Home cooks who grill for a family need a long grill pan that lies across two burners, sears food in stripes and keeps it out of its fat. Most have little cupboard space, so the pan must store flat, with everything needed to carry it still attached. It is carried hot, with two gloved hands. The hands must stay well clear of the vessel, and gloved fingers must fit under the handhold while the pan stands on the hob. Many hobs sit in a 600 mm bay between tall cabinets.

Left-handed and right-handed cooks must both be able to pour off the fat. The pan must not rock on a glass hob, and must not rust when washed by hand and put away damp.

The maker is a cookware foundry. Its moulding boxes part on one flat plane, and it usually casts walls no thinner than 3.5 mm. Handwork is its dearest item.

| Matter | Target or limit |
|---|---|
| Yearly volume | 20,000 |
| Burners to cover | Two rings of 180 mm, side by side at 230 mm centres |
| Heat sources | Gas, ceramic, induction; pan up to 300 °C |
| Stored size | At most 560 x 320 x 45 mm |
| Width when ready to carry | At most 600 mm |
| Empty mass | At most 5.5 kg |
| Food carried | 2 kg |
| Cooking area | At least 800 cm² |
| Fat held below the food | At least 120 ml |
| Reach of the handhold beyond the vessel | At least 150 mm |
| Factory cost | At most €15 |

**Design reasoning**

**What the brief asks of the structure**

The pan weighs 48 N and the food 20 N, so two hands carry 68 N, or 34 N each. The hard demands pull against each other: a handhold that reaches 150 mm out, and a pan that stores within 560 x 320 mm.

**1. Handles that fold, on one long side**

Fixed handles lose on size. One 150 mm reach on the long side leaves 320 - 150 = 170 mm for the vessel, less than a burner ring. At both ends, they leave 560 - 300 = 260 mm of length, where the burners need 410. Loose handles would not stay with the pan.

Folding handles at the ends store well, but open they need at least 410 + 300 = 710 mm in a 600 mm bay. So both handles go on one long side, 265 mm apart, and fold inward over the cooking face. The price is leverage: the pan's centre lies 145 mm from the hinge axis, so each hinge carries 34 N x 0.145 m = 4.9 N m.

**2. An iron vessel within the mass limit**

Cast aluminium would need a bonded steel base for induction, which is another piece and operation against the €15. Pressed steel would need its hinge brackets joined on. Grey iron works on every hob, stores heat, and lets the brackets be cast in one with the vessel.

The tray is 490 x 270 mm and 23 mm high. Its floor is 4 mm thick under the ribs and 3.5 mm in the channel round them; the wall is 3.7 mm. Another millimetre of floor adds about 1,100 cm² x 0.1 cm x 7.2 g/cm³ = 0.8 kg, which breaks the mass limit. The underside is one flat face, so the whole field lies on the hob.

**3. Ribs that run toward the pouring ends**

Ribs across the pan would dam the fat when one end is lowered. These run lengthwise, in 14 rows at 16 mm pitch and 7 columns: 98 ribs, 7 mm wide at the foot and 2.5 mm high. Gaps of 5 mm between columns link the grooves. A smooth channel, 0.5 mm below the field, leads to a spout in the middle of each end, so either hand can pour.

**4. A hinge with no pin**

Rivets or pins would add four pieces and a joining operation after enamelling, with the risk of chipping the coat. Instead, each handle is one wire whose two tips spring outward into holes in two cast ears.

- The holes are drilled 5 mm. Enamel of 0.1 mm leaves 4.8 mm, or 0.3 mm of play on 4.5 mm wire.
- Each tip enters its ear by 9.7 mm.
- The handle is formed 8 mm wider at its tips than it sits. This presses its root bends into 7 mm countersinks with about 6 N, an estimate to be tested.

**5. A stop that carries the pan**

An open handle rests 10 degrees above the horizontal. Halfway along, this leaves about 42 mm between the hob and the wire; a level handle would leave 26. The pan's weight pushes the handle harder against its stop, so no latch is needed.

The stop is a low wall outside the axis, with a shallow saddle under each leg. At 16 mm from the axis, each saddle takes 4.9 N m / 2 / 0.016 m = about 150 N; at 8 mm it would take 300. Round wire on a plain edge would crush the enamel there, so the saddle is a groove of 2.5 mm radius, crowned to 20 mm along the wire.

Between the legs the wall rises into a lip, whose ends run along the wire. A firm grip closes each leg by only about 2 mm before it meets the lip, so the tips stay in.

Above about 23 degrees the lip no longer guards the legs. A squeeze estimated at 57 N at mid-leg would then free the handle, and a handle squeezed while it is lowered could land on the lip. Either could drop a hot pan. So a spreader of 1 mm stainless strip clips over both legs, 40 mm from the axis and just beyond the knee. A squeeze further out turns each leg about the spreader and pushes its tip further into the ear. The legs lean only 1 degree there, so friction holds the spreader; on the slope nearer the lip, at 23 degrees, a squeeze would drive it towards the hinge. Its clips are straight and 12 mm long, too long to follow the bend of the knee should they slip.

**6. The wire**

With the hand at the far end of the legs, 150 mm from the axis, each leg bends under 34 N x 295 mm / 2 = 5.0 N m. In 4.5 mm wire (section modulus 8.95 mm³) that is 560 MPa. Annealed stainless wire would bend. Hard 301 spring wire yields at around 1,000 MPa and holds. In 3.5 mm wire the stress would be about 1,190 MPa, so the thinner wire loses.

**Making 20,000 pans and 40,000 handles**

- **Pan, casting.** It is sand-cast with its cooking face down. The mould parts 21.5 mm above the base, at the widest line of the rim. The wall leans 19 degrees, and the brackets taper 3 degrees away from the parting. A block of green sand, rammed in its own box, forms the hollow; it leaves a second fin on the rim to grind.
- **Pan, drilling.** Holes this small are drilled, not cored. The two holes of a bracket lie in line, so one long 5 mm drill does both in a stroke. A jig guides one stroke from each end of the pan. The countersinks follow on a pilot bar.
- **Pan, enamelling.** Most cast edges and inside corners are rounded so that the black coat covers them. The shelf between the ears is level with the rim, so it holds no water.
- **Handle.** A CNC bender forms one length of wire in one plane. The root bend keeps one wire diameter of inside radius, which hard wire needs. The tips are chamfered 0.5 mm so that they don't chip the enamel, and the handle is tumbled to a polish.
- **Bought in.** Wire in coil, enamel, and spreaders pressed from strip.

**Assembly, by hand, with a tool for the spreaders at most**

1. Check the enamelled pan for chips and rocking, and gauge the four holes.
2. Hold a handle upright over its bracket and squeeze the tips 20 mm closer than they will sit.
3. Lower it between the ears, line up the tips and let go gently.
4. Fit the second handle the same way, then press a spreader over the legs of each, from above.
5. Open both to their stops, lift the pan, then fold them.

**Check against the brief**

The model below still lacks the bushes, and the stops for the spreaders, called for under the trade-offs. They hold up its release.

| Target | Verdict |
|---|---|
| Volume | The processes suit 20,000 pans and 40,000 handles; the foundry's capacity is to be confirmed |
| Burners | Met: the flat base is about 460 x 240 mm; the rings need 410 x 180 |
| Heat sources, 300 °C | Iron suits all three; enamel and hinge at 300 °C to be tested |
| Stored size | Met: about 507 x 298 x 37 mm over spouts, brackets and ears, within 560 x 320 x 45 |
| Width ready to carry | Met: 507 mm, within 600 |
| Mass | Met: 48 N, about 4.9 kg, within 5.5 |
| 2 kg of food | The wire holds a steady lift by the sum above, at 560 of about 1,000 MPa; jolts, repeated lifts and the enamel at the saddles are to be tested; the holes need the bushes |
| Cooking area | Met: about 900 cm² over the ribbed field, for 800 asked |
| Fat | Met: grooves alone hold about 900 x 0.25 - 98 x 0.8 = 147 ml, for 120 asked |
| Pouring by either hand | Met: a spout at each end |
| Handhold reach | Met: 166 mm beyond the bracket, for 150 asked |
| Gloved fingers below | To be tested with gloves |
| No rocking | To be tested on each casting |
| Rust | Missed at the hinge holes, where the enamel will wear until the bushes are in; other enamel, the stainless wire and the spreaders to be tested, above all at the hinge and inside the clips |
| €15 | Not costed, which must be done before release; served by cast-in brackets, pinless hinges and two drilling strokes, but the second fin adds grinding by hand, the spreaders add two pieces and their fitting, and the bushes will add four more |
| Flat parting | Met, with the separate sand block |
| 3.5 mm walls | Met: the thinnest is the channel floor, at 3.5 mm |

**Trade-offs and open points**

- The stop's lever is still short. Each hole's mouth carries an estimated 230 N, and its enamel will wear there. The wire must turn in collared stainless bushes instead, slipped loose into wider, enamelled holes. They cost as many pieces as pins would, but nothing is pressed or riveted against the coat. The wire's root bend starts about 2 mm inside the ear, where a plain collared bush would foul it. The flare of the bush, the place of the bend and the preload have to be worked out together.
- Saddle pressure is estimated at 490 MPa, or 675 if the groove's radius casts 0.3 mm too large. Enamel bears 800 to 1,000, so the margin depends on the casting, and a tolerance for the groove has to be agreed. Saddles 8 mm from the axis would save 8 mm of stored width, but twice the load raises the pressure by its cube root, to about 620 MPa or 850.
- Play over that short lever lets the pan droop by about 1 degree in the hands, and the wire's own bending adds about 8 at the far grip. There each wrist must hold 34 N x 0.295 m = 10 N m to keep the pan level. Whether home cooks can do so in gloves has to be tried before release; if not, the pan must be lighter.
- Above about 23 degrees only the spreader keeps the tips in. It adds two pieces and a fitting step, and it must be unclipped before a handle can come off. Its grip on the wire, hot and after many squeezes, is to be tested. So is a push outward, as from a dishcloth: only the slight narrowing of the legs resists it, and a spreader that has slid beyond the hand no longer keeps the tips in. This stays open: each leg needs a kink or other stop beyond its clip, which isn't in the model yet.
- The thin channel floor saves mass but is harder to fill. Some shrinkage in the floor is expected and needs inspection; the foundry must first settle how the mould is gated and fed. A floor of 3 mm would save at most another (1,100 - 900) cm² x 0.05 cm x 7.2 g/cm³ = 72 g, but is thinner than the foundry usually casts.

design.py (build123d, millimetres) builds the pieces and their assembly, and ends with product, the parts list, where each made piece names the folder of its shop programs. Its other words: bodies: what moves as one, the first standing still; joins: how the copies of a body hold; joints: a tree, each at 0 in the pose drawn; holds_by: the pair that keeps a setting, or hand, or load; stops: copies that meet at the end of a range; order: each copy with the way it comes from, and how far; show: about six seconds of the product at work; carries: the load of its use; yearly: how many are made in a year; spec: the ratings, loads, sizes and flows of such a product; turn: leaves its place by turning.

FILE: design.py
from math import asin, cos, degrees, radians, tan

from build123d import *


# Tray: straight long sides, bowed ends
LENGTH, WIDTH, HEIGHT = 490, 270, 23
BOW_R, CORNER_R = 260, 46
LEAN = 19  # of the wall, from upright
WALL = 3.7
FOOT_R = 6  # between wall and floor, inside
RIM_R = 1.5
PARTING = HEIGHT - RIM_R  # the widest line of the rim

# Floor: flat underneath, so that it lies on the hob; the ribbed field stands above the grease channel
FIELD_Z, CHANNEL_Z = 4, 3.5
FIELD_INSET, FIELD_LEAN, FIELD_R = 20, 60, 1
ROWS, ROW_PITCH = 14, 16
COLUMNS, COLUMN_PITCH = 7, 63
RIB_W, RIB_H, RIB_GAP, RIB_DRAFT = 7, 2.5, 5, 25
RIB_INSET, RIB_END_R, RIB_CREST_R, RIB_ROOT_R = 25, 2.8, 2, 1
CREST_Z = FIELD_Z + RIB_H
END_COLUMN_X, OUTER_ROW_Y = ((COLUMNS - 2) * COLUMN_PITCH + RIB_GAP) / 2, (ROWS - 1) * ROW_PITCH / 2

# Spouts: slanted vees, as (height, reach from the middle, radius of the tip) at the root and at the lip
SPOUT_OUTSIDE = (7, 239, 7), (HEIGHT, 256, 11)
SPOUT_INSIDE = (8.5, 235, 3), (HEIGHT, 250.5, 6.5)
SPOUT_FLANK, SPOUT_BLEND_R = 40, 6

# Hinge brackets
HANDLE_CENTRES = 265
HANDLE_XS = (-HANDLE_CENTRES / 2, HANDLE_CENTRES / 2)
PIVOT_Y, PIVOT_Z = 145, 28.5
BRACKET_W, EAR_GAP, EAR_R, EAR_LEAN, EAR_SHOULDER = 84, 62, 8.5, 3, 80
UNDER_Z, HAUNCH_R = 17, 3  # the shelf's underside and its blend into the wall
SUNK, ROOT_DEPTH = 0.2, 0.75 * WALL  # blends end just inside the wall, and the bracket under the rim's crown
STOP_Y, BACK_Y, STOP_Z = 158, 164, 29.6
LIP_W, LIP_Z, LIP_FALL = 38, 32.9, 18  # its raised middle keeps a grip from squeezing out the tips of an open handle
DRAFT, EDGE_R, COVE_R, BLEND_R = 3, 0.8, 1.5, 2
HOLE_D, ENAMEL_UM = 5, 100  # 0.3 to 0.4 of play on the wire once enamelled
SINK_D = 7  # countersink: leads the tip in, and seats the wire's bend against the preload

# Saddles: each leg of an open handle lies in a groove of the hole's size. The groove is crowned along the wire,
# so that a loaded leg rolls outward on it and never rides on an edge of the enamel.
SADDLE_AT, SADDLE_CROWN_R, SADDLE_ARC = 16, 20, 30  # the crown's distance from the pivot axis, its radius and its arc

# Handle: stainless spring wire. Its centre line, as (half width, distance from the pivot axis)
WIRE_D = 4.5
TIP = (41, 0)
ROOT, KNEE, NECK, CHEEK = (29, 0), (16, 30), (14, 149), (18, 157)
HANDLE_L, LOOP_R = 186, CHEEK[0]
ROOT_R, BEND_R = 1.5 * WIRE_D, 15
TIP_CHAMFER = 0.5
PRELOAD = 8  # the free handle is so much wider at its tips

# Spreader: stainless strip, clipped over the legs just beyond the knee, so that no squeeze draws out the tips.
# The legs are nearly parallel there, and its straight clips are too long to slip round the knee.
SPREADER_AT, SPREADER_W, STRIP = 40, 12, 1  # its distance from the pivot axis, its width at the clips and its thickness
CLIP_D, CLIP_MOUTH = 4.8, 4.2  # the mouth is narrower than the wire

# Swing of a handle, in degrees above the outward horizontal
POSE = 48
OPEN = 10  # in the saddles
FOLDED = 180 + degrees(asin((PIVOT_Z - CREST_Z - WIRE_D / 2) / HANDLE_L))  # its loop on a rib


def slope(angle):
    return tan(radians(angle))


def plan(inset):
    """The tray's outline, so far inside the rim."""
    with BuildSketch(mode=Mode.PRIVATE) as outline:
        Rectangle(2 * LENGTH, WIDTH - 2 * inset)
        for turn in (0, 180):
            with Locations(Rot(Z=turn) * Pos(BOW_R - LENGTH / 2, 0)):
                Circle(BOW_R - inset, mode=Mode.INTERSECT)
        fillet(outline.vertices(), CORNER_R - inset)
    return outline.face()


def vee(z, reach, tip_r):
    """A level section through a spout: a square on its corner, which runs back into the tray."""
    with BuildSketch(mode=Mode.PRIVATE) as square:
        RectangleRounded(SPOUT_FLANK, SPOUT_FLANK, tip_r, rotation=45)
    return Pos(reach - square.sketch.bounding_box().max.X, 0, z) * square.face()


def flared(inset, floor, foot_r, spout):
    """The tray's outside or inside as a solid: a leaning wall, a round foot and two spouts."""
    with BuildPart(mode=Mode.PRIVATE) as tray:
        extrude(Pos(Z=floor) * plan(inset), amount=HEIGHT - floor)
        draft(tray.faces().sort_by(Axis.Z)[1:-1], Plane.XY.offset(HEIGHT), -LEAN)
        fillet(tray.faces().sort_by(Axis.Z)[0].edges(), foot_r)
        for turn in (0, 180):
            loft([Rot(Z=turn) * vee(*section) for section in spout])
            fillet([e for e in tray.edges(Select.NEW) if e.center().Z < HEIGHT - RIM_R / 2], SPOUT_BLEND_R)
    return tray.part


def level(shape, z):
    """The edges of a shape that lie flat at that height."""
    return shape.edges().filter_by(lambda e: all(abs((e @ t).Z - z) < 1e-3 for t in (0, 0.5, 1)))


def make_corner_ribs():
    """Four ribs whose outer flanks follow the tray's corners to a point."""
    with BuildPart(mode=Mode.PRIVATE) as ribs:
        with BuildSketch(Plane.XY.offset(FIELD_Z)) as foot:
            with Locations((END_COLUMN_X, OUTER_ROW_Y)):
                Rectangle(COLUMN_PITCH, RIB_W, align=(Align.MIN, Align.CENTER))
            add(plan(WIDTH / 2 - OUTER_ROW_Y - RIB_W / 2), mode=Mode.INTERSECT)
            fillet(foot.vertices().group_by(Axis.X)[0], RIB_END_R)
        extrude(amount=RIB_H, taper=RIB_DRAFT)
        fillet(level(ribs, CREST_Z), RIB_CREST_R)
        mirror(about=Plane.XZ)
        mirror(about=Plane.YZ)
    return ribs.part


def make_tray():
    """The shell with its rounded rim, grease channel and ribbed field."""
    with BuildPart(mode=Mode.PRIVATE) as tray:
        add(flared(0, 0, FOOT_R + WALL, SPOUT_OUTSIDE))
        add(flared(WALL / cos(radians(LEAN)), CHANNEL_Z, FOOT_R, SPOUT_INSIDE), mode=Mode.SUBTRACT)
        fillet(level(tray, HEIGHT), RIM_R)

        # the field
        extrude(Pos(Z=CHANNEL_Z) * plan(FIELD_INSET), amount=FIELD_Z - CHANNEL_Z, taper=FIELD_LEAN)
        fillet(tray.edges(Select.LAST).filter_by(Plane.XY), FIELD_R)

        # ribs: those of the end columns follow the outline, the others are alike
        with BuildSketch(Plane.XY.offset(FIELD_Z)) as ribs:
            with GridLocations(0, ROW_PITCH, 1, ROWS - 2):
                Rectangle(LENGTH, RIB_W)
            Rectangle(2 * END_COLUMN_X, WIDTH, mode=Mode.SUBTRACT)
            add(plan(RIB_INSET), mode=Mode.INTERSECT)
            fillet(ribs.vertices(), RIB_END_R)
            with GridLocations(COLUMN_PITCH, ROW_PITCH, COLUMNS - 2, ROWS):
                SlotOverall(COLUMN_PITCH - RIB_GAP, RIB_W)
        extrude(amount=RIB_H, taper=RIB_DRAFT)
        fillet(level(tray, CREST_Z), RIB_CREST_R)
        add(make_corner_ribs())
        field = tray.faces().filter_by(Plane.XY).sort_by(lambda f: len(f.inner_wires()))[-1]
        fillet([e for root in field.inner_wires() for e in root.edges()], RIB_ROOT_R)
    return tray.part


def wall_y(z, depth):
    """The far wall, so deep under its outer face."""
    return WIDTH / 2 - (HEIGHT - z) * slope(LEAN) - depth


def back_y(z):
    """The bracket's outer face."""
    return BACK_Y - abs(z - PARTING) * slope(DRAFT)


def ear_x(z):
    """An ear's inner face, from the middle of its bracket."""
    return EAR_GAP / 2 + (z - HEIGHT) * slope(DRAFT)


def across(*side):
    """A bar along Y whose section is symmetric: (x, z) up its right side."""
    with BuildPart(mode=Mode.PRIVATE) as bar:
        with BuildSketch(Plane.XZ):
            Polygon(*side, *[(-x, z) for x, z in reversed(side)], align=None)
        extrude(amount=-WIDTH)
    return bar.part


def make_lip():
    """The stop wall's raised middle: its ends run along the legs, and its top falls outward."""
    run, taper = BACK_Y - STOP_Y, (ROOT[0] - KNEE[0]) / KNEE[1]
    with BuildPart(mode=Mode.PRIVATE) as lip:
        with BuildSketch(Plane.XY.offset(STOP_Z)):
            side = [(LIP_W / 2 - taper * dy, STOP_Y + dy) for dy in (-run, 2 * run)]
            Polygon(*side, *[(-x, y) for x, y in reversed(side)], align=None)
        extrude(amount=EAR_R, taper=DRAFT)
        split(bisect_by=Plane((0, STOP_Y, LIP_Z), z_dir=(0, slope(LIP_FALL), 1)), keep=Keep.BOTTOM)
    return lip.part


def make_saddle(side):
    """The groove under the left (-1) or right (1) leg of an open handle."""
    root, knee = (Vector(side * x, y) for x, y in (ROOT, KNEE))
    along, up = (knee - root).normalized(), Vector(0, 0, 1)
    seat = root + along * SADDLE_AT / along.Y - up * WIRE_D / 2
    crown = Axis(seat - up * SADDLE_CROWN_R, up.cross(along))
    with BuildPart(mode=Mode.PRIVATE) as groove:
        with BuildSketch(Plane(seat + up * HOLE_D / 2, x_dir=up, z_dir=along)) as section:
            Circle(HOLE_D / 2)
        loft([section.sketch.rotate(crown, k * SADDLE_ARC / 2) for k in (-1, 0, 1)])
    return Location((0, PIVOT_Y, PIVOT_Z), (OPEN, 0, 0)) * groove.part


def make_blends():
    """The rim's outer edge, turning into both ends of a bracket."""
    corner = Axis((BRACKET_W / 2 + BLEND_R - SUNK, wall_y(PARTING, 0) + BLEND_R, 0), (0, 0, -1))
    foot_z = UNDER_Z + EDGE_R
    with BuildPart(mode=Mode.PRIVATE) as blend:
        with BuildSketch(Plane.YZ.offset(corner.position.X)) as rim:
            outline = (HEIGHT, SUNK), (HEIGHT, ROOT_DEPTH), (foot_z, ROOT_DEPTH), (foot_z, SUNK)
            Polygon(*[(wall_y(z, depth), z) for z, depth in outline], align=None)
            fillet(rim.vertices().sort_by(Axis.X)[-1], RIM_R)
        revolve(axis=corner, revolution_arc=90)
        mirror(about=Plane.YZ)
    return blend.part


def make_bracket():
    """Two ears on a shelf that is level with the rim, and a stop wall along its outer edge."""
    pivot, top = Vector(PIVOT_Y, PIVOT_Z), 2 * HEIGHT
    front, back, crown = (pivot + Vector(EAR_R, 0).rotate(Axis.Z, a) for a in (180 - EAR_LEAN, EAR_SHOULDER, 90))
    foot = (front.X - (front.Y - HEIGHT) * slope(EAR_LEAN), HEIGHT)
    shoulder = Axis(back, Vector(0, -1).rotate(Axis.Z, EAR_SHOULDER)).intersect(Axis((BACK_Y, PARTING), Vector(0, 1).rotate(Axis.Z, DRAFT)))
    heel, haunch, toe_z = (back_y(UNDER_Z), UNDER_Z), (wall_y(UNDER_Z, SUNK), UNDER_Z), UNDER_Z - HAUNCH_R
    root = [(wall_y(z, depth), z) for z, depth in ((HEIGHT, ROOT_DEPTH), (toe_z, ROOT_DEPTH), (toe_z, SUNK))]
    with BuildPart(mode=Mode.PRIVATE) as bracket:
        # the outline of an ear, right across, with draft on both ends
        with BuildSketch(Plane.YZ) as ear:
            with BuildLine():
                Polyline(front, foot, *root, haunch, heel, (BACK_Y, PARTING), shoulder, back)
                ThreePointArc(back, crown, front)
            make_face()
            for corner, radius in ((heel, COVE_R), (shoulder, COVE_R), (haunch, HAUNCH_R)):
                fillet(ear.vertices().sort_by_distance(corner)[0], radius)
        extrude(amount=BRACKET_W, both=True)
        add(across(*[(BRACKET_W / 2 - abs(z - PARTING) * slope(DRAFT), z) for z in (0, PARTING, top)]), mode=Mode.INTERSECT)

        # the room between the ears, down to the shelf and to the top of the stop wall, but for the lip
        with BuildPart(mode=Mode.SUBTRACT):
            with BuildSketch(Plane.YZ):
                Polygon((0, HEIGHT), (STOP_Y, HEIGHT), (STOP_Y + (top - HEIGHT) * slope(DRAFT), top), (0, top), align=None)
            extrude(amount=BRACKET_W, both=True)
            with BuildPart():
                with Locations((0, PIVOT_Y, STOP_Z)):
                    Box(BRACKET_W, 3 * EAR_R, HEIGHT, align=(Align.CENTER, Align.MIN, Align.MIN))
                add(make_lip(), mode=Mode.SUBTRACT)
            add(across(*[(ear_x(z), z) for z in (0, top)]), mode=Mode.INTERSECT)

        # rounded edges and coves, for the enamel
        inner = bracket.edges().filter_by(lambda e: abs(e.center().X) < ear_x(top) and e.center().Z > HEIGHT + COVE_R)
        fillet(inner.filter_by(lambda e: not e.is_interior), EDGE_R)
        fillet(level(bracket, HEIGHT).filter_by(lambda e: e.is_interior), COVE_R)
        ends = bracket.edges().filter_by(lambda e: abs(e.center().X) > BRACKET_W / 2 - COVE_R and e.center().Y > wall_y(e.center().Z, WALL / 8))
        fillet(ends - level(bracket, PARTING) - level(bracket, toe_z), EDGE_R)
        add([make_saddle(side) for side in (-1, 1)], mode=Mode.SUBTRACT)
        fillet(bracket.edges(Select.NEW), EDGE_R / 2)
        add(make_blends())
    return bracket.part


def make_casting():
    """The pan as it leaves the sand."""
    with BuildPart(mode=Mode.PRIVATE) as casting:
        add(make_tray())
        with Locations([(x, 0) for x in HANDLE_XS]):
            add(make_bracket())
    return casting.part


def make_pan():
    with BuildPart() as pan:
        add(make_casting())
        with Locations([(x, PIVOT_Y, PIVOT_Z) for x in HANDLE_XS]):
            Cylinder(HOLE_D / 2, BRACKET_W, rotation=(0, 90, 0), mode=Mode.SUBTRACT)
            # countersinks of 90 degrees in the ears' inner faces
            with Locations([Plane((side * (ear_x(PIVOT_Z) + SINK_D / 2), 0, 0), z_dir=(side, 0, 0)) for side in (-1, 1)]):
                Cone(HOLE_D, 0, HOLE_D, align=(Align.CENTER, Align.CENTER, Align.MAX), mode=Mode.SUBTRACT)
    return pan.part


def handle_line():
    """The wire's centre line from tip to tip; the tips lie on the X axis."""
    with BuildLine(mode=Mode.PRIVATE) as line:
        leg = FilletPolyline(TIP, ROOT, KNEE, NECK, CHEEK, (LOOP_R, HANDLE_L - LOOP_R), radius=[ROOT_R, BEND_R, BEND_R, BEND_R])
        mirror(leg, Plane.YZ)
        CenterArc((0, HANDLE_L - LOOP_R), LOOP_R, 0, 180)
    return line.wire()


def make_handle():
    with BuildPart() as handle:
        with BuildSketch(Plane.YZ.offset(TIP[0])):
            Circle(WIRE_D / 2)
        sweep(path=handle_line())
        chamfer([e for tip in handle.faces().filter_by(Plane.YZ) for e in tip.edges()], TIP_CHAMFER)
    return handle.part


def make_spreader():
    """A flat strip between a handle's legs, drawn in the handle's own frame; its curled ends clip over them from above."""
    taper = (KNEE[0] - NECK[0]) / (NECK[1] - KNEE[1])
    start = KNEE[0] + taper * KNEE[1]  # half the legs' distance, drawn straight back to the pivot axis
    legs = [Plane((side * (start - taper * SPREADER_AT), SPREADER_AT, 0), x_dir=(0, 0, 1), z_dir=(-side * taper, 1, 0))
            for side in (-1, 1)]
    with BuildPart() as spreader:
        for leg in legs:
            with BuildSketch(leg):
                Circle(CLIP_D / 2 + STRIP)
            extrude(amount=SPREADER_W / 2, both=True)

        # between the legs: clear the room below the strip, then lay the strip
        for run, amount, mode in ((SPREADER_W, -CLIP_D, Mode.SUBTRACT), (SPREADER_W / 2 - STRIP, STRIP, Mode.ADD)):
            with BuildSketch(Plane.XY.offset(-STRIP)):
                side = [(start - taper * y, y) for y in (SPREADER_AT - run, SPREADER_AT + run)]
                Polygon(*side, *[(-x, y) for x, y in reversed(side)], align=None)
            extrude(amount=amount, mode=mode)

        # room for the wire, and the mouths below it
        for leg in legs:
            with BuildSketch(leg):
                Circle(CLIP_D / 2)
                Rectangle(CLIP_D, CLIP_MOUTH, align=(Align.MAX, Align.CENTER))
            extrude(amount=SPREADER_W, both=True, mode=Mode.SUBTRACT)
    return spreader.part


if __name__ == "__main__":
    pan, handle, spreader = make_pan(), make_handle(), make_spreader()
    assembly = Compound(children=[
        Location((0, 0, 0)) * pan,  # Pan-1
        Location((HANDLE_XS[0], PIVOT_Y, PIVOT_Z), (POSE, 0, 0)) * handle,  # Handle-1
        Location((HANDLE_XS[1], PIVOT_Y, PIVOT_Z), (POSE, 0, 0)) * handle,  # Handle-2
        Location((HANDLE_XS[0], PIVOT_Y, PIVOT_Z), (POSE, 0, 0)) * spreader,  # Spreader-1
        Location((HANDLE_XS[1], PIVOT_Y, PIVOT_Z), (POSE, 0, 0)) * spreader,  # Spreader-2
    ])

LISTED_L, GRAMS = 507, 4930
WEIGHT, FOOD = 48, 20  # newtons
HINGES = {"left": ("Handle-1", HANDLE_XS[0]), "right": ("Handle-2", HANDLE_XS[1])}
CLIPS = {"Handle-1": "Spreader-1", "Handle-2": "Spreader-2"}
SWING = [OPEN - POSE, round(FOLDED - POSE, 1)]

product = {
    "name": "Ribbed grill pan with folding handles",
    "yearly": 20000,
    "pieces": {
        "Pan": {"folder": "pan", "material": "cast iron", "finish": "black enamel"},
        "Handle": {"folder": "handle", "material": "stainless spring steel 301", "finish": "polished stainless steel"},
        "Spreader": {"folder": "spreader", "material": "stainless spring steel 301", "finish": "polished stainless steel"},
    },
    "bodies": {"pan": ["Pan-1"], **{f"{side} handle": [copy, CLIPS[copy]] for side, (copy, x) in HINGES.items()}},
    "joints": [{"name": f"{side} fold", "type": "hinge", "on": "pan", "moves": f"{side} handle", "at": [x, PIVOT_Y, PIVOT_Z],
                "axis": [1, 0, 0], "range": SWING, "holds_by": "posed"} for side, (copy, x) in HINGES.items()],
    "stops": [{"joint": f"{side} fold", "at": end, "between": [copy, "Pan-1"]} for side, (copy, x) in HINGES.items() for end in SWING],
    # No barb, and no fixed join: the legs are squeezed, and the tips spring nearly 10 mm into the ears and turn there
    # A spreader's curled ends snap over the legs
    "joins": [*[[copy, "Pan-1", "snap"] for copy, x in HINGES.values()],
              *[[clip, copy, "snap"] for copy, clip in CLIPS.items()]],
    # A handle goes in upright, clear of the lip, with its tips squeezed 20 mm closer than they sit; the squeeze is not drawn
    "order": [{"put": ["Pan-1"]},
              *[{"put": [copy], "from": [0, 0, 1], "travel": 30, "turn": {"at": [x, PIVOT_Y, PIVOT_Z], "axis": [1, 0, 0], "angle": 90 - POSE}}
                for copy, x in HINGES.values()],
              # square to the legs, from above
              *[{"put": [clip], "from": [0, -slope(POSE), 1], "travel": 20} for clip in CLIPS.values()]],
    "show": [{"move": {"left fold": SWING[0], "right fold": SWING[0]}, "seconds": 1},
             {"move": {"left fold": SWING[1]}, "seconds": 1.5},
             {"move": {"right fold": SWING[1]}, "seconds": 1.5},
             {"move": {"left fold": SWING[0], "right fold": SWING[0]}, "seconds": 2}],
    "carries": [{"on": ["Pan-1"], "newtons": FOOD}],
    # each handle carries half of the pan and its food, against its stop
    "spec": {"size": [LISTED_L, None, None], "grams": GRAMS,
             "loads": [{"joint": f"{side} fold", "newton_metres": round((WEIGHT + FOOD) / 2 * PIVOT_Y / 1000, 1)} for side in HINGES]},
}
